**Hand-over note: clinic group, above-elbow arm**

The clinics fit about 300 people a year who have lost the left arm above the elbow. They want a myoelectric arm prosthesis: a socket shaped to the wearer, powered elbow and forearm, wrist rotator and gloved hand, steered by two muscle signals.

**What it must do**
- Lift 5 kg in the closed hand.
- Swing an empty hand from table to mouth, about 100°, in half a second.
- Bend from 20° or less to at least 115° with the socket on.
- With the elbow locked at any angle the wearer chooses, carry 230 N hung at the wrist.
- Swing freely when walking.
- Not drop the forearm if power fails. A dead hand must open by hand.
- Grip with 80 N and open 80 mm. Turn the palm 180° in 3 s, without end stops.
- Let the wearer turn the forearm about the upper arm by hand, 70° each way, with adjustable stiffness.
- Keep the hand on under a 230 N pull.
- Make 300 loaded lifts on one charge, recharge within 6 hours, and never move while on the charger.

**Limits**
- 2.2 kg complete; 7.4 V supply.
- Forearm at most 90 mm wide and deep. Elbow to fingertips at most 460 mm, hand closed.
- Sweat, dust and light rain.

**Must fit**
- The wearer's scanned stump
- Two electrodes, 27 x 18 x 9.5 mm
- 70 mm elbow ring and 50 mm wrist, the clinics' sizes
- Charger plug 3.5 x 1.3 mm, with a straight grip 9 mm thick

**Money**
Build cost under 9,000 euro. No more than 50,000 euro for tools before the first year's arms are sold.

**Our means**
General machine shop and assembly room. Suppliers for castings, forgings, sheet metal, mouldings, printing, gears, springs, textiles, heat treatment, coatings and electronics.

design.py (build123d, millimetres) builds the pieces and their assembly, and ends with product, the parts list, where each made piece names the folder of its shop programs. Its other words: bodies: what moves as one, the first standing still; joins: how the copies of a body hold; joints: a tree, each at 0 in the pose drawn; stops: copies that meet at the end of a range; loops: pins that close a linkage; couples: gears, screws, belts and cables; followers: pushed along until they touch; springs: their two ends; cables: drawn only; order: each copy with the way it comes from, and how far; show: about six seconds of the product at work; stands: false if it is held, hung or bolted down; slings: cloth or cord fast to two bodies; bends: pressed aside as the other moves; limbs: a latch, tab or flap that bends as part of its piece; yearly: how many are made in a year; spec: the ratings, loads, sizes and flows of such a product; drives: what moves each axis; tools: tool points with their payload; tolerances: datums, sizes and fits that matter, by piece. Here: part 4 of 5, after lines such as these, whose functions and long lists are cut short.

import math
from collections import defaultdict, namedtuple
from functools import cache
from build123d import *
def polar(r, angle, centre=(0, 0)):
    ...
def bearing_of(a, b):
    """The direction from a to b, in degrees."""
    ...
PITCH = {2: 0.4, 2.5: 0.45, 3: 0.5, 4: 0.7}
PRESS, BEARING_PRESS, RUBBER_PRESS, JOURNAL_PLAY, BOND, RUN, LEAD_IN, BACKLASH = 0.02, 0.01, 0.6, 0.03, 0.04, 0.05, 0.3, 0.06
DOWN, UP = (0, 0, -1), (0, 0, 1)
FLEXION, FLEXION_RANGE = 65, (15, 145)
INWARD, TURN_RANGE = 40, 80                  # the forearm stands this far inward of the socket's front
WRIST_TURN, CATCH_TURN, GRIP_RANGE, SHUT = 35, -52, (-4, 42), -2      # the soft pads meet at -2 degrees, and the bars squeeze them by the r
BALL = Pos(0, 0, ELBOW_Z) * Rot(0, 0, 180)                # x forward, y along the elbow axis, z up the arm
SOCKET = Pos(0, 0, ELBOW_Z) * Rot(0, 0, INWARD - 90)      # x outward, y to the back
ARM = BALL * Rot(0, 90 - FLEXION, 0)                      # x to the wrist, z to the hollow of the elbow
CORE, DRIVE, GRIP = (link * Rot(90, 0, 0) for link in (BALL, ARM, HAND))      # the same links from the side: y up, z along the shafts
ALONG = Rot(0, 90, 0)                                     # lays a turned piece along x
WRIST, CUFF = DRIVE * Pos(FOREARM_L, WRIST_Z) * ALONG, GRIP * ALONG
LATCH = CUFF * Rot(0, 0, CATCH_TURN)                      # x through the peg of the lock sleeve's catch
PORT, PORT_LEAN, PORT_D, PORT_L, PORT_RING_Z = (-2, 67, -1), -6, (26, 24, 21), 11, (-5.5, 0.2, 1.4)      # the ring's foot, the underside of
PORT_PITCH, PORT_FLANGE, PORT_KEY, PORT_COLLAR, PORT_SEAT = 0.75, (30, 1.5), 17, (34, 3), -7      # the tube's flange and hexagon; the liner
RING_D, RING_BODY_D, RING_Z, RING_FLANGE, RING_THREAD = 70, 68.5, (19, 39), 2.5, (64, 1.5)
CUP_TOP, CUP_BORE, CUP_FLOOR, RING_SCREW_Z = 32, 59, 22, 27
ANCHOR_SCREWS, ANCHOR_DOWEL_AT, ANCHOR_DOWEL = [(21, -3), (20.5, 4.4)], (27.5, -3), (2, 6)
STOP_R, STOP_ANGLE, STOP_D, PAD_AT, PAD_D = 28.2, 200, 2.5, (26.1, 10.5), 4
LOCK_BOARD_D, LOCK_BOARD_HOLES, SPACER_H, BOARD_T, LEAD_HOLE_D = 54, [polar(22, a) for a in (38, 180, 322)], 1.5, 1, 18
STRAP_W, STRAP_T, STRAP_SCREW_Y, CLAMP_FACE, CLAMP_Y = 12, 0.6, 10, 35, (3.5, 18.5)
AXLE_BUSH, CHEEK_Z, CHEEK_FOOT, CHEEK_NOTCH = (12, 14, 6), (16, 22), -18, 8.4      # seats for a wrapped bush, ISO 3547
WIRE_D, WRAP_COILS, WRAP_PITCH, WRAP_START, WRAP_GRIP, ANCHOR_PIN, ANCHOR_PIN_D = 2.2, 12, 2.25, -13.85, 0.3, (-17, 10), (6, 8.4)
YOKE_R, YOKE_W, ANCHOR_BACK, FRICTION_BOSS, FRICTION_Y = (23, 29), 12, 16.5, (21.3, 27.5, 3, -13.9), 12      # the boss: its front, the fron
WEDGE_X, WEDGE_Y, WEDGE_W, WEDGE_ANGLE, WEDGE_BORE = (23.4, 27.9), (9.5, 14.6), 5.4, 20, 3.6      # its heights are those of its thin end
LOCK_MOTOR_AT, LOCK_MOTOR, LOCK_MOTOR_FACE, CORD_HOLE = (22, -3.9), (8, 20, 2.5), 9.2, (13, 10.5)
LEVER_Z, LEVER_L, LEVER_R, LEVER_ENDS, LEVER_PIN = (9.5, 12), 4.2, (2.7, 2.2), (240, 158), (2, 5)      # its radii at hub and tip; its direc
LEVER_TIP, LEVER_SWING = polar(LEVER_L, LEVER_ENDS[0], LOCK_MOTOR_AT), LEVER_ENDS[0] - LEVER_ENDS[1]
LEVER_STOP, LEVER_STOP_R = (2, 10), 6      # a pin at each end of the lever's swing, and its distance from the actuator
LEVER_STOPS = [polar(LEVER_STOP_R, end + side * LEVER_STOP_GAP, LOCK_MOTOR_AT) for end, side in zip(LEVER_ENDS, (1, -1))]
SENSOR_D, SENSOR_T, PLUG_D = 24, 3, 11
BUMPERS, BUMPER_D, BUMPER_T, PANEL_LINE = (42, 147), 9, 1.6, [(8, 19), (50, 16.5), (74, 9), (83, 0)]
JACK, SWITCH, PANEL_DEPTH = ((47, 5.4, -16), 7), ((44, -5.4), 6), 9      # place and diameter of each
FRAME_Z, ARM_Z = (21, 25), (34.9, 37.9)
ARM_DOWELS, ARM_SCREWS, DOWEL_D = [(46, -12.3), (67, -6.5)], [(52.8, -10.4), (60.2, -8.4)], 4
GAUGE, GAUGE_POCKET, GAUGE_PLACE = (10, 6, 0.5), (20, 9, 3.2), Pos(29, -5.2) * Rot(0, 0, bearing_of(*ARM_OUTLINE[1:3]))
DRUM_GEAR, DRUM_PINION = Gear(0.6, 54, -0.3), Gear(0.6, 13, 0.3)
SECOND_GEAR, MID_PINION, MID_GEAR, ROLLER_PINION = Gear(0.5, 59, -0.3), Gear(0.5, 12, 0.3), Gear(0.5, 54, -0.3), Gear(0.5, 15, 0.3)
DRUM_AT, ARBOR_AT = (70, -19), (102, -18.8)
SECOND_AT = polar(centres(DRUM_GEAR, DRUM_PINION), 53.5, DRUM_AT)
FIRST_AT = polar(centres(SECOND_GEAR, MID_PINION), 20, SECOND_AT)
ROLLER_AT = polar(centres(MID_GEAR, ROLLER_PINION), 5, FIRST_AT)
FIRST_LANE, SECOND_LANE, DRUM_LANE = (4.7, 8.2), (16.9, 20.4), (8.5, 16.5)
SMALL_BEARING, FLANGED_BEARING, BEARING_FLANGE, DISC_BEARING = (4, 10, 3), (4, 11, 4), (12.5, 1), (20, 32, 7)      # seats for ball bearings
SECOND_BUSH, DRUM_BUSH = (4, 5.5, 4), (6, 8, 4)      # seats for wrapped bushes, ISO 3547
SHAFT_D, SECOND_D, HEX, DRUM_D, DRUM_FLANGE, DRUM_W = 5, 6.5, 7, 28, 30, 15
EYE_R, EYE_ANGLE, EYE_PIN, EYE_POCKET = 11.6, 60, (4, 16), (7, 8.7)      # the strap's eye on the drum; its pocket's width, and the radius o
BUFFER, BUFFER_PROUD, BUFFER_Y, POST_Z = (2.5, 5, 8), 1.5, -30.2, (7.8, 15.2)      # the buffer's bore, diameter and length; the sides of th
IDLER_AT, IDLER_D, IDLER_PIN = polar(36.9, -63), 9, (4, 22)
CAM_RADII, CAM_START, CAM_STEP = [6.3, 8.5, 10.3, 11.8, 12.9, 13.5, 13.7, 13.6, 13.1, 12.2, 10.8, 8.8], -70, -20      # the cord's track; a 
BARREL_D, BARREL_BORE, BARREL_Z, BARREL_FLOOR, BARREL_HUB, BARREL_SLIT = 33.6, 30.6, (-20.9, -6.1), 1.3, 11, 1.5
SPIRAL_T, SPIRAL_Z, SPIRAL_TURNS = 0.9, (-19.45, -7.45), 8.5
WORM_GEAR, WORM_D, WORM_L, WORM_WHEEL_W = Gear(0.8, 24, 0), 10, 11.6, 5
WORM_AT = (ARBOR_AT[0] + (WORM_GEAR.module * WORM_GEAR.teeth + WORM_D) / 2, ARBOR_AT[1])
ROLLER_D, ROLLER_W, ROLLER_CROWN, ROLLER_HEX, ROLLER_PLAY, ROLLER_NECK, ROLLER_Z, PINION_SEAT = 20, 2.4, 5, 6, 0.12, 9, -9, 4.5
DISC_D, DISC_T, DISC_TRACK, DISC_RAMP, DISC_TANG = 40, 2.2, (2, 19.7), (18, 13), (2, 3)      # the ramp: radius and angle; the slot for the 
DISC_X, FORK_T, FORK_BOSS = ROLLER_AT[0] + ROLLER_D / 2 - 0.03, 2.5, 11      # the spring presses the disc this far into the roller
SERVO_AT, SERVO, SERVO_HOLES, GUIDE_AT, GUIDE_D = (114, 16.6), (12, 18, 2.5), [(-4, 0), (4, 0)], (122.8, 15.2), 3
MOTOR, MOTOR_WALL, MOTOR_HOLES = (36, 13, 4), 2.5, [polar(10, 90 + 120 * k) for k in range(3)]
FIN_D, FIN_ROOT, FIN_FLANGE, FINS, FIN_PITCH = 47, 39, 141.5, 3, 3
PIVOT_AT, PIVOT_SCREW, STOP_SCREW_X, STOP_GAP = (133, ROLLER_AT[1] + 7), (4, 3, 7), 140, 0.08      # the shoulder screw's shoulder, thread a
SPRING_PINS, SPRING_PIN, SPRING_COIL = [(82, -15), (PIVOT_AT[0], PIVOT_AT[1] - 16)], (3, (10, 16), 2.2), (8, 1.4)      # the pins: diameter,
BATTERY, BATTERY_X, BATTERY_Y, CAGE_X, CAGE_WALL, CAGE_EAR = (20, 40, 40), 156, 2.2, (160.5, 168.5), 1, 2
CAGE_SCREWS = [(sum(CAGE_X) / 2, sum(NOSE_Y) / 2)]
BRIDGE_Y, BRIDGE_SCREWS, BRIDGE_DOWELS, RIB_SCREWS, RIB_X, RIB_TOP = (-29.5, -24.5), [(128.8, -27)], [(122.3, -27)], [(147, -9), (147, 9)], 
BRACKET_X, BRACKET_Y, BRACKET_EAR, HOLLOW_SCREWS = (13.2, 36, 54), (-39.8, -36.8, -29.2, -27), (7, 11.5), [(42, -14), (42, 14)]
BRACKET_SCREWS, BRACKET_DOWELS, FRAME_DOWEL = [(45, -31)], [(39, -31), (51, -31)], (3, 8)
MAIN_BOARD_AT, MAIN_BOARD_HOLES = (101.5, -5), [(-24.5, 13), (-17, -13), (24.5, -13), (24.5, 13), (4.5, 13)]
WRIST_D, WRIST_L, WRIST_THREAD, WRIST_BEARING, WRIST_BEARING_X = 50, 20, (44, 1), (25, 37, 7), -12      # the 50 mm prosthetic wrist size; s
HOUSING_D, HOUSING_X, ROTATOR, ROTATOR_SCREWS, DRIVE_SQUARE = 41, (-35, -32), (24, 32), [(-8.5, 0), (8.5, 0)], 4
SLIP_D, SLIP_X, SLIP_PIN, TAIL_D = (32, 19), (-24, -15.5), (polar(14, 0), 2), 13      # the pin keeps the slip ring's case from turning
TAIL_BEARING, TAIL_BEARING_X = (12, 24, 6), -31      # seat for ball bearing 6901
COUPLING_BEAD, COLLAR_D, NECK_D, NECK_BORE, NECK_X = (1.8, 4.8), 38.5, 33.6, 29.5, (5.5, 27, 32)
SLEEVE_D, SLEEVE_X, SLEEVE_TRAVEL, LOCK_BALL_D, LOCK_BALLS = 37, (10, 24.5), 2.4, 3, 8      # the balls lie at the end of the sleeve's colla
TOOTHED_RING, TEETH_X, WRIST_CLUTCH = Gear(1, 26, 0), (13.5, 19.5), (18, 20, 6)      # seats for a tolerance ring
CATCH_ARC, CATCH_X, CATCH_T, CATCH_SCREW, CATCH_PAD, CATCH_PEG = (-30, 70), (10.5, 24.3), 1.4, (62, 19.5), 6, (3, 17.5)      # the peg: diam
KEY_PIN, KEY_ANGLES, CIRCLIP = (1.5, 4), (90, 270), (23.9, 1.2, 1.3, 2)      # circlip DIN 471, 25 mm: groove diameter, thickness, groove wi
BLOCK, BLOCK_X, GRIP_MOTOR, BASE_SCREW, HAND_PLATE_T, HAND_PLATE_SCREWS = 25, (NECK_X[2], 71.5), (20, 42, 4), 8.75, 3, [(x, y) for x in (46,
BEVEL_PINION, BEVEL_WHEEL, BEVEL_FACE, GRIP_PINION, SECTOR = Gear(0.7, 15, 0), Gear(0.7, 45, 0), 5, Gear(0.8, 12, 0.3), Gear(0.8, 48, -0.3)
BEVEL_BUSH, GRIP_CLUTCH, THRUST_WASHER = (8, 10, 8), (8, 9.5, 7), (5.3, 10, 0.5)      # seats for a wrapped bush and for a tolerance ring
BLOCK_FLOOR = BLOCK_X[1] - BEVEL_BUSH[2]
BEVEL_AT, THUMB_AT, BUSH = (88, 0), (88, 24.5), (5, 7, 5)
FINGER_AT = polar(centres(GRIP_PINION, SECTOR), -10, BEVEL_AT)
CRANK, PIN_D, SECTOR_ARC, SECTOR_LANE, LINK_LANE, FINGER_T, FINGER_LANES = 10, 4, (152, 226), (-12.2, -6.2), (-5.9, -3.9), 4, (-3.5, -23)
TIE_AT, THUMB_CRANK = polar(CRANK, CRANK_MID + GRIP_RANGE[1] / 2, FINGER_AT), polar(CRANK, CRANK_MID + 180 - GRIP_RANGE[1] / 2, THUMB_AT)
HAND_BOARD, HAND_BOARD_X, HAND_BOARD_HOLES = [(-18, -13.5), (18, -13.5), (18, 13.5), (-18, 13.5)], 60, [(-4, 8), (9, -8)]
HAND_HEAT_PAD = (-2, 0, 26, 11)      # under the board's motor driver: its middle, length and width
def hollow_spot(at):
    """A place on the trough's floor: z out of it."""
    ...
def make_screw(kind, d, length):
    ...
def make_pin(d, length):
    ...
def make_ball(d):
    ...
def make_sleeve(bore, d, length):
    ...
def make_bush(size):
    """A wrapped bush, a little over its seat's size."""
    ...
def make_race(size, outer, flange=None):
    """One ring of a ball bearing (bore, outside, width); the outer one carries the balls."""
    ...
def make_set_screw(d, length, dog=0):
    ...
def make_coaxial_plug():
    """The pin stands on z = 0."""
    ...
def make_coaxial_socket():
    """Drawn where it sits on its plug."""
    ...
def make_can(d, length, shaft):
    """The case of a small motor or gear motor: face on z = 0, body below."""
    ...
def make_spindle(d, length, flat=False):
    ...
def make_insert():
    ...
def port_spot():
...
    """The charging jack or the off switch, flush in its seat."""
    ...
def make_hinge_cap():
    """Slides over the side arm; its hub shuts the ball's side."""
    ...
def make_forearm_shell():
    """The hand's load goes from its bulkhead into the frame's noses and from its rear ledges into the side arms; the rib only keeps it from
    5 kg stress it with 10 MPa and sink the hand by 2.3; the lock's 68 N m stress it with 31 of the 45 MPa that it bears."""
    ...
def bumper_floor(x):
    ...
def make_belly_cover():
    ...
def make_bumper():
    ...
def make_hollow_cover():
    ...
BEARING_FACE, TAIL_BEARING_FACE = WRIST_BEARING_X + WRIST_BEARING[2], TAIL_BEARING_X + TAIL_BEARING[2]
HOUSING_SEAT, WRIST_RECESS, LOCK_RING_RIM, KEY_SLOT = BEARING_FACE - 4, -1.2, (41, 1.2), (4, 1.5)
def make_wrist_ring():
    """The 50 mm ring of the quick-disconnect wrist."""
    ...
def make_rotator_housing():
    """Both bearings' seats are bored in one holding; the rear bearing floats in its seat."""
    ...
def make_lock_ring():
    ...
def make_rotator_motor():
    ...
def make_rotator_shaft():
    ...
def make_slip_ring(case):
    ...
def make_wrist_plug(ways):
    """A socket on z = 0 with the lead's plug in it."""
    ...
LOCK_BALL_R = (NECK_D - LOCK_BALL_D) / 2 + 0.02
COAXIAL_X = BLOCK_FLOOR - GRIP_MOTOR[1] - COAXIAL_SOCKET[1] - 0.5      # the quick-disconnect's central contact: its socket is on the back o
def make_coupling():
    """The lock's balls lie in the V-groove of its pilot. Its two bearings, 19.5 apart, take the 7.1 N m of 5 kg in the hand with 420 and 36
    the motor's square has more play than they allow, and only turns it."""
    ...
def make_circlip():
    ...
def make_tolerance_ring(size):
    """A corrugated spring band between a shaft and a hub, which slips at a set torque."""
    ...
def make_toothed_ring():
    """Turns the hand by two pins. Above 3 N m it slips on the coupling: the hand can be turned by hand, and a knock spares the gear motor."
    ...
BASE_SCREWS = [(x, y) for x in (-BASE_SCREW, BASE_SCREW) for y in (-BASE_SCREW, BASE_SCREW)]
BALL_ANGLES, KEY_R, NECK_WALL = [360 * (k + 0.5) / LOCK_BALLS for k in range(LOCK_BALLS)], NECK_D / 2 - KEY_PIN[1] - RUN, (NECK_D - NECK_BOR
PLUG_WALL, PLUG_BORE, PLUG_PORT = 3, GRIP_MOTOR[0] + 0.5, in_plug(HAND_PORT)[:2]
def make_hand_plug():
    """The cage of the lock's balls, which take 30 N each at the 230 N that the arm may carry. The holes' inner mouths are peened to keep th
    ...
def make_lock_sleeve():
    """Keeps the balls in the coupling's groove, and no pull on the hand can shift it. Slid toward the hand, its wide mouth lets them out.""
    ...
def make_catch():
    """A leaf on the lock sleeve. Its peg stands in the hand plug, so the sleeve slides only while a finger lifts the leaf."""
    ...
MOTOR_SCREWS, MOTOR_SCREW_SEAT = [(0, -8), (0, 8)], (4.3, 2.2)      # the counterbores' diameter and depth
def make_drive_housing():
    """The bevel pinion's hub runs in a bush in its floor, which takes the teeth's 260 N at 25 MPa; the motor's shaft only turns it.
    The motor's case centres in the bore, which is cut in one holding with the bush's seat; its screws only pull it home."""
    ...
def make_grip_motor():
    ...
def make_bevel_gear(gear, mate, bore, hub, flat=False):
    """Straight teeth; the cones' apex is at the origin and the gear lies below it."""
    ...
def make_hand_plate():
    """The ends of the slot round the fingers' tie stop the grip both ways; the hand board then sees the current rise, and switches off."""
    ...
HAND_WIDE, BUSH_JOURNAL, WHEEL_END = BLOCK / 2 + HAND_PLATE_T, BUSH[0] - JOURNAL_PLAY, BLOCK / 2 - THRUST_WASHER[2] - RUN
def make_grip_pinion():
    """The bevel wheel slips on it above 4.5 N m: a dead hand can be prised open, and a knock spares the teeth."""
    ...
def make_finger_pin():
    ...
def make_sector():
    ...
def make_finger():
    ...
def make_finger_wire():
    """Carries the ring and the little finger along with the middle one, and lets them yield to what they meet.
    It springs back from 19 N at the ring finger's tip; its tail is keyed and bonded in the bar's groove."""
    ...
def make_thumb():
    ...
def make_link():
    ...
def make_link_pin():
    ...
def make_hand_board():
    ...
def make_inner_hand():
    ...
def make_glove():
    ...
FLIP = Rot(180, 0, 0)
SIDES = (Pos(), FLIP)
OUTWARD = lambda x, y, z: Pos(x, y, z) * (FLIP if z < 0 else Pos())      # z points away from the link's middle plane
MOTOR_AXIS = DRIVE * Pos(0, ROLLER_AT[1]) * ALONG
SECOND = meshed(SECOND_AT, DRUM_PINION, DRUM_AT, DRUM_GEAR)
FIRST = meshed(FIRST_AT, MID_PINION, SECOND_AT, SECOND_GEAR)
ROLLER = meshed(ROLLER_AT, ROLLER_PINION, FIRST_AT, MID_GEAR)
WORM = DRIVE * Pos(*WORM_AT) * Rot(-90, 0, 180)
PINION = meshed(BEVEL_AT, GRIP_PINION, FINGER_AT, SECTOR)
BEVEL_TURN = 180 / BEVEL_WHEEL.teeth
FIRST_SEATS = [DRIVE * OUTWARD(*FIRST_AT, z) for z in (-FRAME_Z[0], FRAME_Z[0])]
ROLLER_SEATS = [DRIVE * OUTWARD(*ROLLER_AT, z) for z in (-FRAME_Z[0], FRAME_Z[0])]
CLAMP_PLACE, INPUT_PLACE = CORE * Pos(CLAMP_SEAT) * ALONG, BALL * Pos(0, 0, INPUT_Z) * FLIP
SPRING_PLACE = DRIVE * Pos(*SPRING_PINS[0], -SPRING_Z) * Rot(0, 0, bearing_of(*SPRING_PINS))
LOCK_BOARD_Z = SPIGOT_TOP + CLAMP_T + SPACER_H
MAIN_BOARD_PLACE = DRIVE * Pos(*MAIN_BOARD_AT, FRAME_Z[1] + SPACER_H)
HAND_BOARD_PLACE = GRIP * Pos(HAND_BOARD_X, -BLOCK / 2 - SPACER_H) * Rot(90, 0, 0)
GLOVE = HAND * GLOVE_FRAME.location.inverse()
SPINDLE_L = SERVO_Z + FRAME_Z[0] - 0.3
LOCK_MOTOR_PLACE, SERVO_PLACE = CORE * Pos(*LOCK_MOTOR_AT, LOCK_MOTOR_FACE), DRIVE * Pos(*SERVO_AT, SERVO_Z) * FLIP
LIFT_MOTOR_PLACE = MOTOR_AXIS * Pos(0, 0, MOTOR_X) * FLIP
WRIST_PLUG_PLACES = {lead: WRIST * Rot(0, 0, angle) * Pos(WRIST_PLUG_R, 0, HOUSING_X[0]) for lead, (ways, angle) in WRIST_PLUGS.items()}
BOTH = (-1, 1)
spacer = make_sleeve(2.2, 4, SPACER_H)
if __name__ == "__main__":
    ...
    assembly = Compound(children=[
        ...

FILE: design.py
        BALL * Pos(*PAD_AT, WEDGE_Y[1]) * make_friction_pad(),  # Friction pad-1
        BALL * Pos(0, 0, LOCK_BOARD_Z) * make_lock_board(),  # Lock board-1
        *[BALL * Pos(*at, LOCK_BOARD_Z - SPACER_H) * spacer for at in LOCK_BOARD_HOLES],  # Lock board spacer
        *[BALL * Pos(*at, LOCK_BOARD_Z + BOARD_T) * make_screw("ISO7045", 2, 5) for at in LOCK_BOARD_HOLES],  # Lock board screw
        CORE * Pos(0, 0, -CHEEK_Z[1]) * make_outer_cheek(),  # Outer cheek-1
        CORE * Pos(0, 0, CHEEK_Z[1]) * Rot(0, 180, 0) * make_inner_cheek(),  # Inner cheek-1
        *[CORE * OUTWARD(0, 0, side * CHEEK_Z[0]) * make_bush(AXLE_BUSH) for side in BOTH],  # Axle bush
        DRIVE * make_axle(),  # Axle-1
        CORE * make_wrap_spring(),  # Wrap spring-1
        CORE * Pos(*ANCHOR_PIN) * make_anchor_pin(),  # Anchor pin-1
        CORE * make_anchor_block(),  # Anchor block-1
        LOCK_MOTOR_PLACE * make_can(*LOCK_MOTOR),  # Lock motor-1
        LOCK_MOTOR_PLACE * make_spindle(LOCK_MOTOR[2], LEVER_Z[1] - LOCK_MOTOR_FACE, flat=True),  # Lock motor shaft-1
        CORE * Pos(0, 0, LEVER_Z[0]) * make_release_lever(),  # Release lever-1
        CORE * Pos(*LEVER_TIP, LEVER_Z[0]) * make_pin(*LEVER_PIN),  # Lever pin-1
        *[CORE * Pos(*at, LEVER_Z[1] - LEVER_STOP[1]) * make_pin(*LEVER_STOP) for at in LEVER_STOPS],  # Lever stop
        CORE * Pos(0, 0, -CHEEK_Z[1] - SENSOR_T) * make_angle_sensor(True),  # Angle sensor-1
        CORE * Pos(0, 0, 0.25 - CHEEK_Z[1] - SENSOR_T) * make_angle_sensor(False),  # Angle sensor rotor-1
        BALL * make_ball_collar(),  # Ball collar-1
        BALL * make_ball_bowl(),  # Ball bowl-1
        *[BALL * Pos(0, side * CHEEK_MID, BOWL_SEAT) * FLIP * make_screw("ISO7045", 2.5, 6) for side in BOTH],  # Bowl screw
        BALL * Pos(0, 0, STRAP_SCREW_Y) * Rot(0, -90, 0) * make_service_plug(),  # Service plug-1

        CLAMP_PLACE * make_strap_clamp(),  # Strap clamp-1
        CLAMP_PLACE * Pos(0, STRAP_SCREW_Y, CLAMP_T_STRAP) * make_screw("ISO10642", 3, 8),  # Clamp screw-1
        DRIVE * make_strap(),  # Strap-1
        DRIVE * Pos(0, 0, ARM_Z[0]) * make_inner_side_arm(),  # Inner side arm-1
        DRIVE * FLIP * Pos(0, 0, ARM_Z[0]) * make_outer_side_arm(),  # Outer side arm-1
        *[DRIVE * side * make_hinge_cap() for side in SIDES],  # Hinge cap
        *[DRIVE * Pos(0, 0, z) * make_arm_block() for z in (FRAME_Z[1], -ARM_Z[0])],  # Arm block
        *[DRIVE * OUTWARD(*at, side * (ARM_Z[1] - 16)) * make_pin(DOWEL_D, 16) for side in (1, -1) for at in ARM_DOWELS],  # Arm dowel
        *[DRIVE * OUTWARD(*at, side * ARM_Z[1]) * make_screw("ISO10642", 3, 16) for side in (1, -1) for at in ARM_SCREWS],  # Arm screw
        DRIVE * Pos(0, 0, ARM_Z[0]) * GAUGE_PLACE * make_strain_gauge(),  # Strain gauge-1
        DRIVE * Pos(0, 0, -FRAME_Z[1]) * make_outer_frame_plate(),  # Outer frame plate-1
        DRIVE * Pos(0, 0, FRAME_Z[1]) * FLIP * make_inner_frame_plate(),  # Inner frame plate-1
        ARM * make_idler_bracket(),  # Idler bracket-1
        ARM * Pos(POST_X + BUFFER_PROUD - BUFFER[2], sum(POST_Z) / 2, BUFFER_Y) * ALONG * make_sleeve(*BUFFER),  # Buffer-1
        DRIVE * Pos(*IDLER_AT) * make_idler(),  # Idler-1
        DRIVE * Pos(*IDLER_AT, -IDLER_PIN[1] / 2) * make_pin(*IDLER_PIN),  # Idler pin-1
        ARM * make_front_bridge(),  # Front bridge-1
        *[DRIVE * OUTWARD(*at, side * FRAME_Z[1]) * make_screw("ISO10642", 2.5, 8) for side in BOTH for at in BRACKET_SCREWS + BRIDGE_SCREWS],  # Frame screw
        *[DRIVE * OUTWARD(*at, side * (FRAME_Z[1] - FRAME_DOWEL[1])) * make_pin(*FRAME_DOWEL) for side in BOTH for at in BRACKET_DOWELS + BRIDGE_DOWELS],  # Frame dowel
        *[DRIVE * OUTWARD(*DRUM_AT, side * (FRAME_Z[1] - DRUM_BUSH[2])) * make_bush(DRUM_BUSH) for side in BOTH],  # Drum bush
        *[DRIVE * OUTWARD(*SECOND_AT, side * FRAME_Z[0]) * make_bush(SECOND_BUSH) for side in BOTH],  # Shaft bush
        *[seat * make_race(SMALL_BEARING, True) for seat in FIRST_SEATS],  # Shaft bearing
        *[seat * make_race(SMALL_BEARING, False) for seat in FIRST_SEATS],  # Shaft bearing ring
        *[seat * make_race(FLANGED_BEARING, True, BEARING_FLANGE) for seat in ROLLER_SEATS],  # Roller bearing
        *[seat * make_race(FLANGED_BEARING, False) for seat in ROLLER_SEATS],  # Roller bearing ring
        DRIVE * Pos(*DRUM_AT) * make_drum_shaft(),  # Drum shaft-1
        DRIVE * Pos(*DRUM_AT) * Rot(0, 0, EYE_ANGLE) * make_drum(),  # Drum-1
        DRIVE * Pos(*EYE_AT, -DRUM_W / 2) * make_pin(*EYE_PIN),  # Drum pin-1
        DRIVE * Pos(*DRUM_AT) * make_drum_gear(),  # Drum gear-1
        DRIVE * Pos(*DRUM_AT) * make_cam(),  # Cam-1
        DRIVE * SECOND * make_second_shaft(),  # Second shaft-1
        DRIVE * FIRST * make_first_shaft(),  # First shaft-1
        DRIVE * Pos(*SECOND_AT, SECOND_LANE[0]) * make_second_gear(),  # Second gear-1
        DRIVE * Pos(*FIRST_AT, FIRST_LANE[0]) * make_mid_gear(),  # Mid gear-1
        DRIVE * ROLLER * make_roller_shaft(),  # Roller shaft-1
        DRIVE * ROLLER * make_roller_pinion(),  # Roller pinion-1
        DRIVE * ROLLER * Pos(0, 0, ROLLER_Z) * make_roller(),  # Roller-1
        DRIVE * Pos(0, 0, ROLLER_Z + ROLLER_W / 2 + RUN) * make_fork(),  # Fork-1
        DRIVE * Pos(*GUIDE_AT, -FRAME_Z[1]) * make_pin(GUIDE_D, 2 * FRAME_Z[1]),  # Fork guide-1
        SERVO_PLACE * make_servo(),  # Ratio servo-1
        SERVO_PLACE * make_spindle(SERVO[2], SPINDLE_L),  # Servo spindle-1
        *[DRIVE * Pos(*at, FRAME_Z[1]) * make_screw("ISO10642", 2, 8) for at in SERVO_SCREWS],  # Servo screw
        MOTOR_AXIS * Pos(0, 0, DISC_X) * make_disc(),  # Disc-1
        MOTOR_AXIS * Pos(0, 0, SEAT_X[0]) * make_race(DISC_BEARING, True),  # Disc bearing-1
        MOTOR_AXIS * Pos(0, 0, SEAT_X[0]) * make_race(DISC_BEARING, False),  # Disc bearing ring-1
        LIFT_MOTOR_PLACE * make_lift_motor(),  # Lift motor-1
        LIFT_MOTOR_PLACE * make_lift_rotor(),  # Lift rotor-1
        *[MOTOR_AXIS * Pos(*at, MOTOR_X - MOTOR_WALL) * FLIP * make_screw("ISO10642", 2, 6) for at in MOTOR_HOLES],  # Lift motor screw
        MOTOR_AXIS * make_finned_cover(),  # Finned cover-1
        *[DRIVE * OUTWARD(*PIVOT_AT, side * FIN_FLAT) * make_pivot_screw() for side in BOTH],  # Pivot screw
        DRIVE * OUTWARD(*SPRING_PINS[0], -SPRING_Z) * make_spring_pin(SPRING_PIN[1][0]),  # Short spring pin-1
        DRIVE * OUTWARD(*SPRING_PINS[1], -SPRING_Z) * make_spring_pin(SPRING_PIN[1][1]),  # Spring pin-1
        SPRING_PLACE * make_motor_spring(),  # Motor spring-1
        ARM * Pos(STOP_SCREW_X, 0, ROLLER_AT[1] - FIN_D / 2 - STOP_GAP - 10) * FLIP * make_set_screw(3, 10),  # Stop screw-1
        DRIVE * make_battery(),  # Battery-1
        DRIVE * make_battery_cage(),  # Battery cage-1
        *[DRIVE * OUTWARD(*at, side * (FRAME_Z[1] + CAGE_EAR)) * make_screw("ISO7380", 2.5, 5) for side in BOTH for at in CAGE_SCREWS],  # Cover screw
        DRIVE * Pos(*ARBOR_AT) * make_arbor(),  # Arbor-1
        DRIVE * Pos(*ARBOR_AT) * make_barrel(),  # Barrel-1
        DRIVE * Pos(*ARBOR_AT, BARREL_Z[1] - LID_T) * make_barrel_lid(),  # Barrel lid-1
        DRIVE * Pos(*ARBOR_AT, sum(SPIRAL_Z)) * FLIP * make_spiral_spring(),  # Spiral spring-1
        DRIVE * Pos(*ARBOR_AT) * make_worm_wheel(),  # Worm wheel-1
        DRIVE * Pos(*ARBOR_AT, WORM_WHEEL_W / 2) * make_sleeve(8.2, 10, FRAME_Z[0] - 0.1 - WORM_WHEEL_W / 2),  # Wheel spacer-1
        WORM * make_worm(),  # Worm-1
        ARM * Pos(WORM_AT[0]) * make_handwheel(),  # Handwheel-1
        DRIVE * Pos(WORM_AT[0], WHEEL_PIN[2], -WHEEL_PIN[1] / 2) * make_pin(*WHEEL_PIN[:2]),  # Handwheel pin-1
        MAIN_BOARD_PLACE * make_main_board(),  # Main board-1
        *[MAIN_BOARD_PLACE * Pos(*at, -SPACER_H) * spacer for at in MAIN_BOARD_HOLES],  # Main board spacer
        *[MAIN_BOARD_PLACE * Pos(*at, BOARD_T) * make_screw("ISO7045", 2, 6) for at in MAIN_BOARD_HOLES],  # Main board screw
        ARM * make_hollow_cover(),  # Hollow cover-1
        *[ARM * Pos(*at, BRACKET_Y[1]) * FLIP * make_screw("TAPPING", 2.2, 16) for at in HOLLOW_SCREWS],  # Hollow screw
        ARM * Pos(*JACK[0]) * make_panel_part(JACK[1], True),  # Charging jack-1
        ARM * hollow_spot(SWITCH[0]) * make_panel_part(SWITCH[1], False),  # Off switch-1
        ARM * make_forearm_shell(),  # Forearm shell-1
        *[ARM * Pos(*at, BRIDGE_Y[1]) * FLIP * make_insert() for at in RIB_SCREWS],  # Shell insert
        *[ARM * Pos(*at, BRIDGE_Y[0]) * FLIP * make_screw("ISO10642", 3, 10) for at in RIB_SCREWS],  # Shell screw
        ARM * make_belly_cover(),  # Belly cover-1
        *[ARM * Pos(x, 0, bumper_floor(x)) * FLIP * make_screw("ISO10642", 3, 5) for x in BUMPERS[:1]],  # Rear belly screw
        *[ARM * Pos(x, 0, bumper_floor(x)) * FLIP * make_screw("ISO10642", 3, 10) for x in BUMPERS[1:]],  # Front belly screw
        *[ARM * Pos(x, 0, bumper_floor(x)) * FLIP * make_bumper() for x in BUMPERS],  # Bumper
        WRIST * make_wrist_ring(),  # Wrist ring-1
        WRIST * make_rotator_housing(),  # Rotator housing-1
        WRIST * make_lock_ring(),  # Lock ring-1
        WRIST * Pos(0, 0, HOUSING_X[0]) * make_rotator_motor(),  # Wrist motor-1
        CUFF * Pos(0, 0, HOUSING_X[0]) * make_rotator_shaft(),  # Wrist motor shaft-1
        *[WRIST * Pos(*at, HOUSING_X[1]) * make_screw("ISO10642", 2, 6) for at in ROTATOR_SCREWS],  # Wrist motor screw
        WRIST * Pos(0, 0, SLIP_X[0]) * make_slip_ring(True),  # Slip ring-1
        WRIST * Pos(0, 0, SLIP_X[0]) * make_slip_ring(False),  # Slip ring rotor-1
        *[WRIST_PLUG_PLACES[lead] * make_wrist_plug(3) for lead in ("grey", "blue")],  # Wrist plug
        WRIST_PLUG_PLACES["motor"] * make_wrist_plug(2),  # Wrist motor plug-1
        WRIST * Pos(0, 0, WRIST_BEARING_X) * make_race(WRIST_BEARING, True),  # Wrist bearing-1
        WRIST * Pos(0, 0, WRIST_BEARING_X) * make_race(WRIST_BEARING, False),  # Wrist bearing ring-1
        WRIST * Pos(0, 0, TAIL_BEARING_X) * make_race(TAIL_BEARING, True),  # Tail bearing-1
        WRIST * Pos(0, 0, TAIL_BEARING_X) * make_race(TAIL_BEARING, False),  # Tail bearing ring-1
        CUFF * make_coupling(),  # Coupling-1
        CUFF * Pos(0, 0, WRIST_BEARING_X - CIRCLIP[1]) * make_circlip(),  # Circlip-1
        CUFF * Pos(0, 0, TEETH_X[0]) * make_tolerance_ring(WRIST_CLUTCH),  # Wrist clutch-1
        LATCH * Rot(0, 0, KEY_ANGLES[0] + 180 / TOOTHED_RING.teeth) * make_toothed_ring(),  # Toothed ring-1
        CUFF * Pos(0, 0, COAXIAL_X) * make_coaxial_plug(),  # Coaxial plug-1
        CUFF * Pos(0, 0, COAXIAL_X) * make_coaxial_socket(),  # Coaxial socket-1
        LATCH * make_hand_plug(),  # Hand plug-1
        *[LATCH * Rot(0, 0, angle) * Pos(KEY_R, 0, sum(TEETH_X) / 2) * ALONG * make_pin(*KEY_PIN) for angle in KEY_ANGLES],  # Key pin
        *[LATCH * Pos(*polar(LOCK_BALL_R, angle), SLEEVE_X[0]) * make_ball(LOCK_BALL_D) for angle in BALL_ANGLES],  # Lock ball
        LATCH * make_lock_sleeve(),  # Lock sleeve-1
        LATCH * make_catch(),  # Catch-1
        LATCH * Rot(0, 0, CATCH_SCREW[0]) * Pos(SLEEVE_D / 2 + CATCH_T, 0, CATCH_SCREW[1]) * ALONG * make_screw("ISO7045", 2, 4),  # Catch screw-1
        CUFF * make_drive_housing(),  # Drive housing-1
        *[CUFF * Pos(*at, NECK_X[2] - PLUG_WALL) * FLIP * make_screw("ISO4762", 2.5, 8) for at in BASE_SCREWS],  # Base screw
        CUFF * Pos(0, 0, BLOCK_FLOOR) * make_grip_motor(),  # Grip motor-1
        CUFF * Pos(0, 0, BLOCK_FLOOR) * make_spindle(GRIP_MOTOR[2], 10, flat=True),  # Grip motor shaft-1
        *[CUFF * Pos(*at, BLOCK_X[1] - MOTOR_SCREW_SEAT[1]) * make_screw("ISO4762", 2, 10) for at in MOTOR_SCREWS],  # Grip motor screw
        CUFF * Pos(0, 0, BLOCK_FLOOR) * make_bush(BEVEL_BUSH),  # Bevel bush-1
        CUFF * Pos(0, 0, BEVEL_AT[0]) * make_bevel_gear(BEVEL_PINION, BEVEL_WHEEL, GRIP_MOTOR[2], (BEVEL_BUSH[0] - RUN, BEVEL_AT[0] - BLOCK_FLOOR - 0.5), flat=True),  # Bevel pinion-1
        GRIP * Pos(*BEVEL_AT) * FLIP * Rot(0, 0, BEVEL_TURN) * make_bevel_gear(BEVEL_WHEEL, BEVEL_PINION, GRIP_CLUTCH[1], (14, WHEEL_END)),  # Bevel wheel-1
        GRIP * Pos(*BEVEL_AT, WHEEL_END - GRIP_CLUTCH[2]) * make_tolerance_ring(GRIP_CLUTCH),  # Grip clutch-1
        GRIP * Pos(*BEVEL_AT, WHEEL_END) * make_sleeve(*THRUST_WASHER),  # Thrust washer-1
        *[GRIP * Pos(0, 0, z) * make_hand_plate() for z in (-HAND_WIDE, BLOCK / 2)],  # Hand plate
        *[GRIP * OUTWARD(*at, side * HAND_WIDE) * make_screw("ISO7380", 2.5, 6) for side in BOTH for at in HAND_PLATE_SCREWS],  # Hand plate screw
        *[GRIP * OUTWARD(*at, side * BLOCK / 2) * make_bush(BUSH) for side in BOTH for at in (BEVEL_AT, FINGER_AT)],  # Bush
        GRIP * PINION * make_grip_pinion(),  # Grip pinion-1
        GRIP * Pos(*FINGER_AT, SECTOR_LANE[0]) * make_sector(),  # Sector-1
        *[GRIP * Pos(*FINGER_AT, z) * make_finger() for z in FINGER_LANES],  # Finger
        GRIP * Pos(*FINGER_AT) * make_finger_pin(),  # Finger pin-1
        GRIP * make_finger_wire(),  # Finger wire-1
        GRIP * Pos(*TIE_AT, FINGER_LANES[1]) * make_pin(PIN_D, 24),  # Finger tie-1
        GRIP * Pos(*FINGER_AT, FINGER_LANES[0] + FINGER_T) * make_sleeve(BUSH[0] + 0.2, 7, 11.8),  # Finger spacer-1
        GRIP * Pos(*THUMB_AT, SECTOR_LANE[0]) * make_thumb(),  # Thumb-1
        GRIP * Pos(*THUMB_AT, -15) * make_pin(PIN_D, 30),  # Thumb pin-1
        GRIP * Pos(*THUMB_AT, SECTOR_LANE[1] + 0.2) * make_sleeve(PIN_D + 0.2, 6, 18.5),  # Thumb spacer-1
        GRIP * Pos(*TIE_AT, LINK_LANE[0]) * Rot(0, 0, bearing_of(TIE_AT, THUMB_CRANK)) * make_link(),  # Link-1
        GRIP * Pos(*THUMB_CRANK) * make_link_pin(),  # Link pin-1
        HAND_BOARD_PLACE * make_hand_board(),  # Hand board-1
        HAND_BOARD_PLACE * make_heat_pad(*HAND_HEAT_PAD),  # Hand heat pad-1
        *[HAND_BOARD_PLACE * Pos(*at, -SPACER_H) * spacer for at in HAND_BOARD_HOLES],  # Hand board spacer
        *[HAND_BOARD_PLACE * Pos(*at, BOARD_T) * make_screw("ISO7045", 2, 6) for at in HAND_BOARD_HOLES],  # Hand board screw
        GLOVE * make_inner_hand(),  # Inner hand-1
        GLOVE * make_glove(),  # Glove-1
    ])


# ---- Product ------------------------------------------------------------------------------------------------------------
def spot(frame, *at):
    return [round(v, 2) for v in (frame * Pos(*at)).position]


def way(frame, *along):
    return [round(v, 5) for v in ((frame * Pos(*along)).position - frame.position).normalized()]


def copies(*names):
    """"Pin" is Pin-1, "Pin-3" itself, and "Pin*4" is Pin-1 to Pin-4."""
    return [c for n in names for c in ([f"{n.split('*')[0]}-{k + 1}" for k in range(int(n.split("*")[1]))] if "*" in n else [n if n[-1].isdigit() else n + "-1"])]


def made(material, finish, *names, **more):
    return {name: {"folder": name.lower().replace(" ", "_"), "material": material, "finish": finish, **more} for name in names}


def bought(what, *names, **more):
    return {name: {"bought": what, **more} for name in names}


def unit(what, case, moving, grams, finish="steel"):
    return {**bought(what, case, grams=grams[0], finish=finish, material="steel"), **bought(what, moving, grams=grams[1], finish="steel", material="steel")}


def thread(male, d, pitch, start, end):
    return {"male": male, "d": d, "pitch": pitch, "from": list(start), "to": list(end)}


def put(frame, along, travel, *names):
    return {"put": [n for name in names for n in ([name] if name[0] == "@" else copies(name))], "from": way(frame, *along), "travel": travel}


def group(name, first, *steps):
    """first is a piece, a group, or the two parts of a bought unit."""
    return {"group": name, "steps": [{"put": [first] if first[0] == "@" else copies(*first.split(" + "))}, *steps]}


def hinge(name, on, moves, frame, at=(0, 0), along=UP, **more):
    return {"name": name, "type": "hinge", "on": on, "moves": moves, "at": spot(frame, *at), "axis": way(frame, *along), **more}


def joined(how, *pairs):
    return [[a, b, how] for first, second in pairs for a in copies(first) for b in copies(second)]


def paired(how, first, second):
    return [[a, b, how] for a, b in zip(copies(*first), copies(*second))]


def meshing(follows, drive, ratio, *between):
    return {"follows": follows, "drive": drive, "ratio": ratio, "between": copies(*between)}


SKIN, ALUMINIUM, STRONG_ALUMINIUM, ACETAL = "#e6be9a", "aluminium 6061-T6", "aluminium 7075-T6", "acetal (POM)"
STEEL, GEAR_STEEL = "alloy steel 42CrMo4", "case-hardening steel 16MnCr5"      # the first is bought quenched and tempered, yield 750 MPa
FORE, AFT, OVER, UNDER = (1, 0, 0), (-1, 0, 0), (0, 1, 0), (0, -1, 0)

PIECES = {
    **made("PA12", "#f6f6f4 paint", "Outer socket"),
    **made("PA12", SKIN + " paint", "Ball collar", "Ball bowl", "Hinge cap", "Forearm shell", "Belly cover", "Hollow cover", "Handwheel"),
    **made("PA12", SKIN + " plastic", "Connector cover"),
    **made("PA12", "black plastic", "Battery cage", "Catch"),
    **made("PA12", "#b9b6bd plastic", "Tab keeper"),
    **made("silicone", "#6e6460 rubber", "Inner socket"),
    **made("silicone", "#e3cdb4 rubber", "Inner hand"),
    **made("silicone", "#d2aa92 rubber", "Glove"),
    **made("silicone", SKIN + " rubber", "Bumper", "Service plug"),
    **made(ALUMINIUM, "black anodised", "Port tube", "Port ring"),

    **made(ACETAL, SKIN + " plastic", "Port plug"),
    **made(ACETAL, "white plastic", "Lower washer", "Upper washer"),
    **made(ALUMINIUM, "aluminium", "Lamination ring", "Wrist ring", "Rotator housing", "Finned cover", "Arm block", "Barrel", "Barrel lid", "Cam", "Drive housing"),
    **made(STRONG_ALUMINIUM, "aluminium", "Thread ring", "Top plate", "Clamp disc", "Outer cheek", "Inner cheek", "Anchor block", "Outer frame plate", "Inner frame plate",
           "Idler bracket", "Front bridge", "Drum", "Hand plate", "Finger", "Thumb", "Release lever"),
    **made(STRONG_ALUMINIUM, SKIN + " paint", "Strap clamp"),
    **made(STRONG_ALUMINIUM, "brass", "Coupling", "Hand plug", "Lock sleeve"),
    **made("brass C360", "brass", "Lock ring", "Fork", "Worm wheel", "Friction pad"),
    **made("phosphor bronze", "bronze", "Idler"),
    **made("stainless steel 303", "stainless steel", "Socket nut", "Link pin"),
    **made("stainless spring steel 301", "stainless steel", "Finger wire"),
    **made("stainless steel 420", "stainless steel", "Friction screw"),
    **made(STEEL, SKIN + " paint", "Inner side arm", "Outer side arm"),
    **made(STEEL, "steel", "Axle", "Anchor pin", "Drum shaft", "Mid gear", "First shaft", "Roller shaft", "Roller pinion", "Arbor", "Worm", "Finger pin", "Second gear", "Friction wedge"),
    **made(GEAR_STEEL, "steel", "Drum gear", "Second shaft", "Grip pinion", "Sector"),
    **made("brass C260", "brass", "Link"),
    **made(STEEL, "blackened steel", "Toothed ring"),
    **made("bearing steel 100Cr6", "steel", "Roller", "Disc"),
    **made("spring steel", "steel", "Wrap spring", flexible=True),
    **made("FR4", "green", "Lock board", "Main board", "Hand board"),
    **bought("ISO7380 M4x6", "Socket screw", finish="stainless steel"),
    **bought("ISO7380 M2.5x5", "Cover screw"),
    **bought("ISO7380 M2.5x6", "Hand plate screw"),
    **bought("ISO10642 M2x6", "Keeper screw", "Wrist motor screw", "Lift motor screw"),
    **bought("ISO10642 M2x8", "Servo screw"),
    **bought("ISO4762 M2x10", "Grip motor screw"),
    **bought("ISO10642 M2.5x8", "Frame screw"),
    **bought("ISO10642 M3x5", "Rear belly screw"),
    **bought("ISO10642 M3x8", "Clamp screw", finish="stainless steel"),
    **bought("ISO10642 M3x10", "Shell screw", "Front belly screw"),
    **bought("ISO10642 M3x16", "Arm screw"),
    **bought("ISO10642 M3x20", "Anchor screw"),
    **bought("ISO10642 M4x20", "Cheek screw"),
    **bought("ISO7045 M2x4", "Catch screw", finish="blackened steel"),
    **bought("ISO7045 M2x5", "Lock board screw"),
    **bought("ISO7045 M2x6", "Main board screw", "Hand board screw"),
    **bought("ISO7045 M2.5x6", "Bowl screw"),
    **bought("ISO4762 M2.5x8", "Base screw"),
    **bought("ISO4026 M3x10", "Stop screw"),
    **bought("set screw with dog point, ISO 4028, M3 x 5", "Ring screw", material="stainless steel", finish="stainless steel"),
    **bought("shoulder screw 4 x 5, M3, hardened", "Pivot screw", material="steel", finish="blackened steel"),
    **bought("TAPPING 2.2x16", "Hollow screw"),
    **bought("INSERT M3x4", "Shell insert"),
    **bought("ISO2338 2x8", "Handwheel pin"),
    **{name: {"bought": f"hardened dowel pin {d} m6 x {length}, steel, ISO 8734", "material": "steel", "finish": "steel"} for name, d, length in (
        ("Key pin", *KEY_PIN), ("Stop pin", STOP_D, 8), ("Anchor dowel", *ANCHOR_DOWEL), ("Lever pin", *LEVER_PIN), ("Lever stop", *LEVER_STOP), ("Idler pin", *IDLER_PIN), ("Drum pin", *EYE_PIN), ("Frame dowel", *FRAME_DOWEL),
        ("Arm dowel", DOWEL_D, 16), ("Finger tie", PIN_D, 24), ("Thumb pin", PIN_D, 30))},
    **bought("grooved pin with neck 3 x 10, DIN 1469", "Short spring pin", material="steel", finish="steel"),
    **bought("grooved pin with neck 3 x 16, DIN 1469", "Spring pin", material="steel", finish="steel"),
    **bought("hardened and ground shaft 3 x 50", "Fork guide", material="steel", finish="steel"),
    **bought("shaft circlip DIN 471 25 x 1.2, groove 23.9 x 1.3", "Circlip", material="spring steel", finish="blackened steel", grams=1.8, flexible=True),
    **bought("BALL 3", "Lock ball"),
    **bought("ORING 18x1.5", "Plug seal", material="silicone"),
    **bought("BEARING 6805", "Wrist bearing", "Wrist bearing ring"),
    **bought("BEARING 6901", "Tail bearing", "Tail bearing ring"),
    **bought("BEARING 6804", "Disc bearing", "Disc bearing ring"),
    **unit("open ball bearing MR104, 4 x 10 x 3", "Shaft bearing", "Shaft bearing ring", (0.7, 0.3)),
    **unit("flanged ball bearing F694, 4 x 11 x 4", "Roller bearing", "Roller bearing ring", (1.4, 0.5)),
    **{name: {"bought": "PTFE-lined wrapped bush {} x {} x {}, 140 MPa".format(*size), "material": "bronze", "finish": "bronze"} for name, size in (
        ("Axle bush", AXLE_BUSH), ("Drum bush", DRUM_BUSH), ("Shaft bush", SECOND_BUSH), ("Bevel bush", BEVEL_BUSH), ("Bush", BUSH))},
    **bought("tolerance ring 18 x 20 x 6, slipping at 3 N m", "Wrist clutch", material="spring steel", finish="steel", grams=0.6),
    **bought("tolerance ring 8 x 9.5 x 7, slipping at 4.5 N m", "Grip clutch", material="spring steel", finish="steel", grams=0.4),
    **bought("hollow polyurethane buffer 5 x 2.5 x 8, 90 Shore A", "Buffer", material="TPU", finish="black rubber"),
    **bought("self-adhesive silicone thermal pad {} x {} x 2, 3 W/m K".format(*HAND_HEAT_PAD[2:]), "Hand heat pad", material="silicone", finish="grey rubber", grams=1.5),
    **bought("PTFE washer 5.3 x 10 x 0.5", "Thrust washer", material="PTFE", finish="white plastic"),
    **bought("shim ring 52 x 58 x 0.5, hardened", "Spring shim", material="steel", finish="steel"),
    **bought("nylon spacer M2 x 1.5, bore 2.2, outside 4", "Lock board spacer", "Main board spacer", "Hand board spacer", material="PA6", finish="white plastic"),
    **bought("nylon spacer, bore 8.2, outside 10", "Wheel spacer", material="PA6", finish="white plastic"),
    **bought("nylon spacer M5, bore 5.2, outside 7", "Finger spacer", material="PA6", finish="white plastic"),
    **bought("nylon spacer M4, bore 4.2, outside 6", "Thumb spacer", material="PA6", finish="white plastic"),
    **bought("nested wave spring 58 x 52, 3 turns of 0.6, 400 N at a height of 2", "Wave spring", material="spring steel", finish="steel", flexible=True),
    **bought("extension spring 1.4 x 8, free length 40, 107 N at 54", "Motor spring", material="spring steel", finish="steel", flexible=True),
    **bought("spiral spring 12 x 0.9, 525 long, 1.7 N m", "Spiral spring", material="spring steel", finish="blackened steel", flexible=True),
    **bought("Dyneema tape 12 x 0.6, 5 kN, with a woven eye and a beaded end", "Strap", material="fabric", finish="#d8d2c8 fabric", flexible=True),
    **bought("polyester webbing 10 x 0.6", "Pull tab", material="fabric", finish="#b9b6bd fabric", flexible=True),
    **bought("case-hardened steel bevel pinion, module 0.7, 15 teeth, 4 mm D-bore", "Bevel pinion", material="steel", finish="steel"),
    **bought("case-hardened steel bevel wheel, module 0.7, 45 teeth", "Bevel wheel", material="steel", finish="steel"),
    **bought("myoelectric electrode 27 x 18 x 9.5 with amplifier, 4.8 to 7.4 V", "Electrode", material="ABS", finish="#c9a98c plastic", grams=4.5),
    **bought("lithium-ion pack 7.4 V 1900 mAh with protection and thermistor", "Battery", material="ABS", finish="#2f5fa8 plastic", grams=76),
    **bought("charging jack 3.5 x 1.3, 12 V 1 A", "Charging jack", material="PA6", finish="black plastic", grams=1),
    **bought("latching push switch 12 V 0.1 A", "Off switch", material="PA6", finish=SKIN + " plastic", grams=1),
    **bought("full-bridge strain gauge 1000 ohm, temperature-compensated, encapsulated", "Strain gauge", material="PET", finish=SKIN + " paint", grams=0.1),
    **bought("coaxial plug 4 mm, 4 ways, 2 A", "Coaxial plug", "Input plug", material="PA6", finish="black plastic", grams=2),
    **bought("coaxial socket 4 mm, 4 ways, 2 A", "Coaxial socket", "Input socket", material="PA6", finish="black plastic", grams=2),
    **bought("keyed plug and socket, 2 mm pitch, 3 ways, 2 A", "Wrist plug", material="PA6", finish="white plastic", grams=0.3),
    **bought("keyed plug and socket, 2 mm pitch, 2 ways, 2 A", "Wrist motor plug", material="PA6", finish="white plastic", grams=0.2),
    **unit("hollow-shaft angle sensor 24 x 3, 10 kohm", "Angle sensor", "Angle sensor rotor", (1.5, 0.5), "black plastic"),
    **unit("through-bore slip ring 32 x 8.5, 4 ways, 2 A", "Slip ring", "Slip ring rotor", (6, 2), "black plastic"),
    **unit("brushless disc motor 36 x 13 with thermistor, 7.4 V 19 W, 46 mN m at 4000 rpm", "Lift motor", "Lift rotor", (54, 1)),
    **unit("gear motor 8 x 20 with D-shaft, 64:1, 7.4 V 1 W, turned back by 15 mN m", "Lock motor", "Lock motor shaft", (6, 0.27)),
    **unit("geared servo 12 x 18, 16:1, with encoder and M2.5 lead screw, 7.4 V 2 W, 120 N", "Ratio servo", "Servo spindle", (10, 1)),
    **unit("planetary gear motor 24 x 32 with back-drive lock, 7.4 V 3 W, 13.5 rpm", "Wrist motor", "Wrist motor shaft", (52, 3)),
    **unit("two-speed gear motor 20 x 42 with D-shaft and back-drive lock, 7.4 V 7 W, 250 rpm fast and 1.3 N m slow", "Grip motor", "Grip motor shaft", (68, 1.4)),
}
tapped = lambda places, start, end: [thread(False, 2, PITCH[2], (*at, start), (*at, end)) for at in places]
for name, threads in {
        "Lamination ring": [thread(False, *RING_THREAD, (0, 0, RING_Z[0]), (0, 0, CUP_TOP - 2 * RING_THREAD[1]))],
        "Thread ring": [thread(True, *RING_THREAD, (0, 0, RING_Z[0] + 1), (0, 0, CUP_TOP - 1))],
        "Port ring": [thread(False, PORT_D[1], PORT_PITCH, *((0, 0, z) for z in PORT_THREAD))],
        "Port tube": [thread(True, PORT_D[1], PORT_PITCH, (0, 0, PORT_RING_Z[1]), (0, 0, PORT_SEAT + PORT_PITCH))],
        "Ring screw": [thread(True, RING_DOG[0], PITCH[3], (0, 0, 0), (0, 0, RING_DOG[2] - RING_DOG[1]))],
        "Pivot screw": [thread(True, PIVOT_SCREW[1], PITCH[3], (0, 0, 0), (0, 0, -4))],
        "Wrist ring": [thread(False, *WRIST_THREAD, (0, 0, HOUSING_SEAT + 2), (0, 0, WRIST_RECESS))],
        "Lock ring": [thread(True, *WRIST_THREAD, (0, 0, BEARING_FACE), (0, 0, WRIST_RECESS))],
        "Friction screw": [thread(True, FRICTION_D, PITCH[FRICTION_D], *((0, 0, x) for x in FRICTION_THREAD))],
        "Anchor block": [thread(False, FRICTION_D, PITCH[FRICTION_D], *((x, FRICTION_Y, -PAD_AT[1]) for x in (ANCHOR_BACK, FRICTION_BOSS[0])))],
        "Servo spindle": [thread(True, SERVO[2], PITCH[SERVO[2]], (0, 0, 0), (0, 0, SPINDLE_L))],
        "Ratio servo": tapped(SERVO_HOLES, -SERVO[1], 5 - SERVO[1]),
        "Lift motor": tapped([(x, -y) for x, y in MOTOR_HOLES], 0, -4.5),
        "Wrist motor": tapped(ROTATOR_SCREWS, 0, -4),
        "Grip motor": tapped(MOTOR_SCREWS, 0, -4.6)}.items():
    PIECES[name]["threads"] = threads

BODIES = {
    "socket": copies("Outer socket", "Inner socket", "Socket screw*5", "Socket nut*5", "Electrode*2", "Port ring", "Port tube", "Port plug", "Plug seal", "Pull tab", "Tab keeper", "Keeper screw",
                     "Lamination ring", "Connector cover", "Input plug", "Ring screw", "Thread ring"),
    "ball": copies("Lower washer", "Upper washer", "Spring shim", "Wave spring", "Top plate", "Stop pin", "Clamp disc", "Input socket", "Cheek screw*4", "Anchor screw*2", "Anchor dowel",
                   "Friction screw", "Friction wedge", "Friction pad", "Lock board", "Lock board spacer*3", "Lock board screw*3", "Outer cheek", "Inner cheek", "Axle bush*2", "Wrap spring", "Anchor pin",
                   "Anchor block", "Lever stop*2", "Lock motor", "Angle sensor", "Ball collar", "Ball bowl", "Bowl screw*2", "Service plug", "Strap clamp", "Clamp screw"),
    "lever": copies("Lock motor shaft", "Release lever", "Lever pin"),
    "forearm": copies("Axle", "Angle sensor rotor", "Strap", "Inner side arm", "Outer side arm", "Hinge cap*2", "Arm block*2", "Arm dowel*4", "Arm screw*4", "Strain gauge",
                      "Outer frame plate", "Inner frame plate", "Idler bracket", "Buffer", "Idler pin", "Front bridge", "Frame screw*4", "Frame dowel*6", "Drum bush*2", "Shaft bush*2", "Shaft bearing*2",
                      "Roller bearing*2", "Fork guide", "Ratio servo", "Servo screw*2", "Short spring pin", "Motor spring", "Stop screw", "Battery", "Battery cage", "Cover screw*2", "Main board",
                      "Main board spacer*5", "Main board screw*5", "Hollow cover", "Hollow screw*2", "Charging jack", "Off switch", "Forearm shell", "Shell insert*2", "Shell screw*2",
                      "Belly cover", "Rear belly screw", "Front belly screw", "Bumper*2", "Wrist ring", "Rotator housing", "Lock ring", "Wrist motor", "Wrist motor screw*2", "Slip ring",
                      "Wrist plug*2", "Wrist motor plug", "Wrist bearing", "Tail bearing"),
    "idler": copies("Idler"),
    "drum": copies("Drum shaft", "Drum", "Drum pin", "Drum gear", "Cam"),
    "second shaft": copies("Second shaft", "Second gear"),
    "first shaft": copies("First shaft", "Mid gear", "Shaft bearing ring*2"),
    "roller shaft": copies("Roller shaft", "Roller pinion", "Roller bearing ring*2"),
    "roller": copies("Roller"),
    "fork": copies("Fork"),
    "spindle": copies("Servo spindle"),
    "motor": copies("Finned cover", "Lift motor", "Lift motor screw*3", "Disc bearing", "Pivot screw*2", "Spring pin"),
    "rotor": copies("Lift rotor"),
    "disc": copies("Disc", "Disc bearing ring"),
    "barrel": copies("Barrel", "Barrel lid"),
    "arbor": copies("Arbor", "Worm wheel", "Wheel spacer", "Spiral spring"),
    "worm": copies("Worm", "Handwheel", "Handwheel pin"),
    "hand": copies("Wrist motor shaft", "Slip ring rotor", "Wrist bearing ring", "Tail bearing ring", "Coupling", "Circlip", "Wrist clutch", "Toothed ring", "Coaxial plug", "Coaxial socket", "Hand plug", "Key pin*2",
                   f"Lock ball*{LOCK_BALLS}", "Lock sleeve", "Catch", "Catch screw", "Drive housing", "Base screw*4", "Grip motor", "Grip motor screw*2", "Bevel bush", "Hand plate*2",
                   "Hand plate screw*8", "Bush*4", "Thumb pin", "Thumb spacer", "Hand board", "Hand heat pad", "Hand board spacer*2", "Hand board screw*2", "Inner hand", "Glove"),
    "grip rotor": copies("Grip motor shaft", "Bevel pinion"),
    "grip pinion": copies("Bevel wheel", "Grip clutch", "Thrust washer", "Grip pinion"),
    "fingers": copies("Sector", "Finger*2", "Finger wire", "Finger pin", "Finger tie", "Finger spacer"),
    "link": copies("Link"),
    "thumb": copies("Thumb", "Link pin"),
}

# Threads in metal are set with medium thread locker, the friction screw with a weak one; the socket's thread is left dry. The wrap spring, the friction wedge and the gears are greased.
PLATES = ["Outer frame plate", "Inner frame plate"]
JOINS = [
    *joined("glue", ("Lamination ring", "Outer socket"), ("Port ring", "Outer socket"), ("Connector cover", "Lamination ring"), ("Input plug", "Connector cover"), ("Input socket", "Clamp disc"),
            ("Angle sensor", "Outer cheek"), ("Angle sensor rotor", "Axle"), ("Lock motor", "Anchor block"), ("Strain gauge", "Inner side arm"), ("Fork guide", "Outer frame plate"),
            ("Battery", "Battery cage"), ("Charging jack", "Hollow cover"), ("Off switch", "Hollow cover"), ("Wrist ring", "Forearm shell"), ("Wrist plug*2", "Rotator housing"),
            ("Wrist motor plug", "Rotator housing"), ("Slip ring rotor", "Coupling"), ("Coaxial plug", "Coupling"), ("Coaxial socket", "Grip motor"), ("Finger wire", "Finger-1"),
            ("Release lever", "Lock motor shaft"), ("Bevel pinion", "Grip motor shaft"), ("Barrel lid", "Barrel"), ("Hand heat pad", "Drive housing")),
    *joined("press", ("Anchor pin", "Outer cheek"), ("Anchor pin", "Inner cheek"), ("Anchor dowel", "Anchor block"), ("Lever stop*2", "Anchor block"), ("Lever pin", "Release lever"),
            ("Second gear", "Second shaft"), ("Mid gear", "First shaft"), ("Roller pinion", "Roller shaft"), ("Drum pin", "Drum"), ("Buffer", "Idler bracket"),
            ("Disc bearing", "Finned cover"), ("Disc bearing ring", "Disc"), ("Wrist clutch", "Coupling"), ("Wrist clutch", "Toothed ring"), ("Bevel bush", "Drive housing"),
            ("Grip clutch", "Grip pinion"), ("Grip clutch", "Bevel wheel"), ("Link pin", "Thumb"), ("Service plug", "Ball collar"), ("Bumper*2", "Belly cover"),
            ("Stop pin", "Top plate"), ("Idler pin", "Idler bracket"), ("Key pin*2", "Hand plug"), ("Thumb pin", "Hand plate*2"), ("Finger pin", "Finger*2"), ("Finger pin", "Sector"),
            ("Finger tie", "Finger*2"), ("Finger tie", "Sector")),
    *paired("press", ["Axle bush*2", "Drum bush*2", "Shaft bush*2", "Shaft bearing*2", "Roller bearing*2"], ["Outer cheek", "Inner cheek", *PLATES * 4]),
    *paired("press", ["Frame dowel*6"], ["Idler bracket", "Idler bracket", "Front bridge"] * 2),
    *paired("press", ["Arm dowel*4"], ["Arm block-1", "Arm block-1", "Arm block-2", "Arm block-2"]),
    *paired("press", ["Bush*4"], ["Hand plate-1", "Hand plate-1", "Hand plate-2", "Hand plate-2"]),
    # These pins and bearing rings, whose tightness lies in their tolerance (m6, k5) or their grooves, are drawn at their nominal size
    *joined("press", ("Handwheel pin", "Worm"), ("Short spring pin", PLATES[0]), ("Spring pin", "Finned cover"), ("Wrist bearing", "Rotator housing"),
            ("Wrist bearing ring", "Coupling"), ("Tail bearing ring", "Coupling"), ("Shaft bearing ring*2", "First shaft"), ("Roller bearing ring*2", "Roller shaft")),
    # The inserts are melted in, the O-ring is squeezed by 17 % and slides, and liner, inner hand and glove are stretched over what they hold
    *joined("press", ("Shell insert*2", "Forearm shell"), ("Plug seal", "Port tube"), ("Electrode*2", "Inner socket"), ("Inner hand", "Hand plug"), ("Glove", "Inner hand")),
    *joined("stake", ("Wrap spring", "Anchor pin")),
    *joined("snap", ("Circlip", "Coupling")),
]

SLIDE = [-track - ROLLER_Z for track in DISC_TRACK[::-1]]
ROCK = math.degrees(STOP_GAP / (STOP_SCREW_X - PIVOT_AT[0]))
JOINTS = [
    hinge("upper arm", "socket", "ball", BALL, range=[INWARD - TURN_RANGE, INWARD + TURN_RANGE], holds_by=copies("Upper washer", "Thread ring")),
    hinge("elbow", "ball", "forearm", DRIVE, range=[angle - FLEXION for angle in FLEXION_RANGE]),
    hinge("wrist", "forearm", "hand", WRIST),
    hinge("grip", "hand", "fingers", GRIP, FINGER_AT, DOWN, range=list(GRIP_RANGE)),
    hinge("thumb", "hand", "thumb", GRIP, THUMB_AT),
    hinge("link", "fingers", "link", GRIP, TIE_AT),
    hinge("grip pinion", "hand", "grip pinion", GRIP, BEVEL_AT),
    hinge("grip rotor", "hand", "grip rotor", CUFF),
    hinge("lock release", "ball", "lever", CORE, LOCK_MOTOR_AT, DOWN, range=[0, LEVER_SWING]),
    hinge("idler", "forearm", "idler", DRIVE, IDLER_AT),
    hinge("drum", "forearm", "drum", DRIVE, DRUM_AT),
    hinge("second shaft", "forearm", "second shaft", DRIVE, SECOND_AT),
    hinge("first shaft", "forearm", "first shaft", DRIVE, FIRST_AT),
    hinge("roller shaft", "forearm", "roller shaft", DRIVE, ROLLER_AT),
    hinge("motor", "forearm", "motor", DRIVE, PIVOT_AT, range=[-ROCK, 1]),
    hinge("disc", "motor", "disc", MOTOR_AXIS),
    hinge("rotor", "motor", "rotor", MOTOR_AXIS),
    hinge("ratio", "forearm", "fork", DRIVE, GUIDE_AT, type="slide", range=SLIDE),
    hinge("roller", "roller shaft", "roller", DRIVE, ROLLER_AT, type="slide", range=SLIDE),
    hinge("spindle", "forearm", "spindle", DRIVE, SERVO_AT),
    hinge("handwheel", "forearm", "worm", WORM),
    hinge("arbor", "forearm", "arbor", DRIVE, ARBOR_AT),
    hinge("barrel", "arbor", "barrel", DRIVE, ARBOR_AT),
]

COUPLES = [
    {"follows": "drum", "drive": "elbow", "between": copies("Drum", "Ball bowl"), "belt": "Strap-1"},
    meshing("second shaft", "drum", -DRUM_GEAR.teeth / DRUM_PINION.teeth, "Second shaft", "Drum gear"),
    meshing("first shaft", "second shaft", -SECOND_GEAR.teeth / MID_PINION.teeth, "First shaft", "Second gear"),
    meshing("roller shaft", "first shaft", -MID_GEAR.teeth / ROLLER_PINION.teeth, "Roller pinion", "Mid gear"),
    {**meshing("disc", "roller shaft", ROLLER_D / 2 / -ROLLER_Z, "Disc", "Roller"), "friction": True},
    meshing("rotor", "disc", 1, "Lift rotor", "Disc"),
    meshing("roller", "ratio", 1, "Roller", "Fork"),
    meshing("spindle", "ratio", -360 / PITCH[SERVO[2]], "Servo spindle", "Fork"),
    {"follows": "barrel", "drive": "drum", "ratio": round(CAM_RADII[3] / (BARREL_D / 2), 2), "cable": True},      # the cam varies this from 0.17 to 0.85
    meshing("arbor", "handwheel", -1 / WORM_GEAR.teeth, "Worm wheel", "Worm"),
    meshing("grip pinion", "grip", SECTOR.teeth / GRIP_PINION.teeth, "Grip pinion", "Sector"),
    meshing("grip rotor", "grip pinion", BEVEL_WHEEL.teeth / BEVEL_PINION.teeth, "Bevel pinion", "Bevel wheel"),
]

SOFT_HAND, OPEN = ("Inner hand", "Glove"), GRIP_RANGE[1]
DIGITS = {"thumb": ([[86, -3, -57], [175, 26, 0]], THUMB_AT, UP, "Thumb"), "fingers": ([[83, -50, -110], [175, 45, -52]], FINGER_AT, DOWN, "Finger*2", "Finger wire")}
LIMBS = [{"name": f"{skin}-{digit}", "of": skin + "-1", "box": box, "at": spot(GRIP, *at), "axis": way(GRIP, *along), "range": [SHUT, OPEN]}
         for skin in SOFT_HAND for digit, (box, at, along, *bars) in DIGITS.items()]
BENDS = [copies("Wrap spring", "Lever pin"), *([f"{skin}-{digit}", bar] for skin in SOFT_HAND for digit, (box, at, along, *bars) in DIGITS.items() for bar in copies(*bars))]


def opened(angle):
    return {"grip": angle, **{limb["name"]: angle for limb in LIMBS}}


PORT_PLACE = SOCKET * port_spot()
outward = lambda angle: (*polar(1, angle), 0)
UNLOCKED = {"Lock sleeve-1": [SLEEVE_TRAVEL * v for v in way(LATCH, *UP)], **{f"Lock ball-{k + 1}": [0.95 * v for v in way(LATCH, *outward(angle))] for k, angle in enumerate(BALL_ANGLES)}}
ORDER = [
    group("lever", "Release lever", put(CORE, UP, 8, "Lever pin")),
    group("actuator", "Anchor block", put(BALL, UP, 8, "Anchor dowel"), put(CORE, UP, 8, "Lever stop*2"), put(CORE, DOWN, 25, "Lock motor", "Lock motor shaft"), put(CORE, UP, 10, "@lever")),
    group("top plate", "Top plate", put(BALL, UP, 10, "Stop pin")),
    group("clamp disc", "Clamp disc", put(BALL, DOWN, 15, "Input socket")),
    group("lock", "Wrap spring", put(CORE, TAIL_WAY, 15, "Anchor pin")),
    *(group(cheek, cheek, put(CORE, along, 15, f"Axle bush-{k}")) for k, cheek, along in ((1, "Outer cheek", UP), (2, "Inner cheek", DOWN))),
